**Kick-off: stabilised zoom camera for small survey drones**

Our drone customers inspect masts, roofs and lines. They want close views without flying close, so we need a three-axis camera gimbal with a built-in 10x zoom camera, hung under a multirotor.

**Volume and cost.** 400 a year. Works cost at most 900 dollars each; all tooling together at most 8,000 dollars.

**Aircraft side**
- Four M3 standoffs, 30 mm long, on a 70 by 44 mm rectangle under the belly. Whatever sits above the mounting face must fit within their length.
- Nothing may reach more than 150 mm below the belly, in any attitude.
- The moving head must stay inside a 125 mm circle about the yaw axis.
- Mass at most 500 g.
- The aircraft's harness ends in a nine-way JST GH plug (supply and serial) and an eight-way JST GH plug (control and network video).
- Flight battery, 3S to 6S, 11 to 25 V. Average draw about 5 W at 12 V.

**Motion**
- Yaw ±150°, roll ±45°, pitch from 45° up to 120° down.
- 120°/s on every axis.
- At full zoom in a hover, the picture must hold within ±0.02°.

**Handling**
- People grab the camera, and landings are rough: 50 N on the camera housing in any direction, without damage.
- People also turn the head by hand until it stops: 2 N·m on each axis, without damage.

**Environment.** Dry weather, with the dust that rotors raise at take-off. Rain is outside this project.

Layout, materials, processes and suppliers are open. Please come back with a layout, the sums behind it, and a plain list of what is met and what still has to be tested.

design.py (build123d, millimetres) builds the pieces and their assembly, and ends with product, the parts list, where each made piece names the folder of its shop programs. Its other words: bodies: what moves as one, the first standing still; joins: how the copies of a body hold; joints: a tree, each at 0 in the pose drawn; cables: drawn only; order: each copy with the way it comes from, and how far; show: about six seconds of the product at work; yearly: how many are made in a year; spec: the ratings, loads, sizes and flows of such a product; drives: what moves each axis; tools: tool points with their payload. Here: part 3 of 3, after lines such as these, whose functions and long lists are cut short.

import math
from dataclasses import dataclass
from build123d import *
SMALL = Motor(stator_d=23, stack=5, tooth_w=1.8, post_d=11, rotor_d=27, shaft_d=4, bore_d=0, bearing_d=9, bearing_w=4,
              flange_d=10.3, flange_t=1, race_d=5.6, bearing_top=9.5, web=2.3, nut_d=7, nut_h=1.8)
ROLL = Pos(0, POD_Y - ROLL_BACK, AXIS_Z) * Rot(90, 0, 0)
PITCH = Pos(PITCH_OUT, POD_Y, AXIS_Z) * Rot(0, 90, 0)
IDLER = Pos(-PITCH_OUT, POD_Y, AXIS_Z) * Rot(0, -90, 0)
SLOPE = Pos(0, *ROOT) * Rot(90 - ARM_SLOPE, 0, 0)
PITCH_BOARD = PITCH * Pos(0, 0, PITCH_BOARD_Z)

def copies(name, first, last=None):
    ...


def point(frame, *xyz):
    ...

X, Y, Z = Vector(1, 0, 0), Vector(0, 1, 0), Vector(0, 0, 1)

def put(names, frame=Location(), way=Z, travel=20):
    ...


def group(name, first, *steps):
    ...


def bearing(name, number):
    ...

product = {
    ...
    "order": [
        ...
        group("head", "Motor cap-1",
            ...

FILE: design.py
              group("pitch driver", "Pitch driver-1", put([*copies("Bus connector", 6, 7), "Motor connector-3"], PITCH_BOARD)),
              put("@pitch driver", PITCH), put(copies("Pan screw short", 9, 10), PITCH),
              put("Pitch cover-1", PITCH), put(copies("Cover screw", 9, 11), PITCH),
              put("Idler cover-1", IDLER), put(copies("Cover screw", 12, 13), IDLER)),
        # The head's two plugs hang out of the roll shaft, and the rings go on over them
        put("@head", ROLL, -Z, 30), put("Bearing spacer-2", ROLL), put(bearing("Bearing", 4), ROLL),
        put("Nut washer-2", ROLL), put("Ring nut-2", ROLL), put("Encoder ring magnet-2", ROLL),
        group("roll driver", "Ring driver-2", put([*copies("Bus connector", 4, 5), "Motor connector-2", "Cable clip-2"], ROLL)),
        put("@roll driver", ROLL), put(copies("Pan screw short", 3, 4), ROLL), put("Video coupler-1", ROLL),
        put("Arm cover-1", ROLL), put(copies("Cover screw", 3, 6), ROLL), put(copies("Cover screw", 7, 8), ROLL * SLOPE),
        put("Box lid-1", way=-Z), put(copies("Cap screw long", 1, 4), way=-Z),
        put("Airframe plate-1", way=-Y, travel=70), put(copies("Damper", 1, 4), way=-Z, travel=35),
    ],
    "show": [
        {"move": {"yaw": 140, "pitch": 20}, "seconds": 1.5},
        {"move": {"pitch": 96}, "seconds": 0.9},
        {"move": {"pitch": 6, "roll": 35}, "seconds": 0.9},
        {"move": {"roll": -35}, "seconds": 0.8},
        {"move": {"yaw": -60, "roll": 0, "pitch": 45}, "seconds": 1.8},
        {"move": {"yaw": 0, "pitch": 0}, "seconds": 0.8},
    ],
    # The loads are a firm hand or a knock of 20 g on the pod, and a hand that turns each joint against its stop.
    "spec": {"size": [82, 103, 121], "grams": 420, "volts": 12, "watts": 5,
             "loads": [*[{"on": "Motor cap-1", "newtons": 50, "way": list(way), "at": point(PITCH, 0, 0, -SMALL.web)} for way in (X, Y, Z)],
                       *[{"joint": joint, "newton_metres": 2} for joint in ("yaw", "roll", "pitch")]]},
}
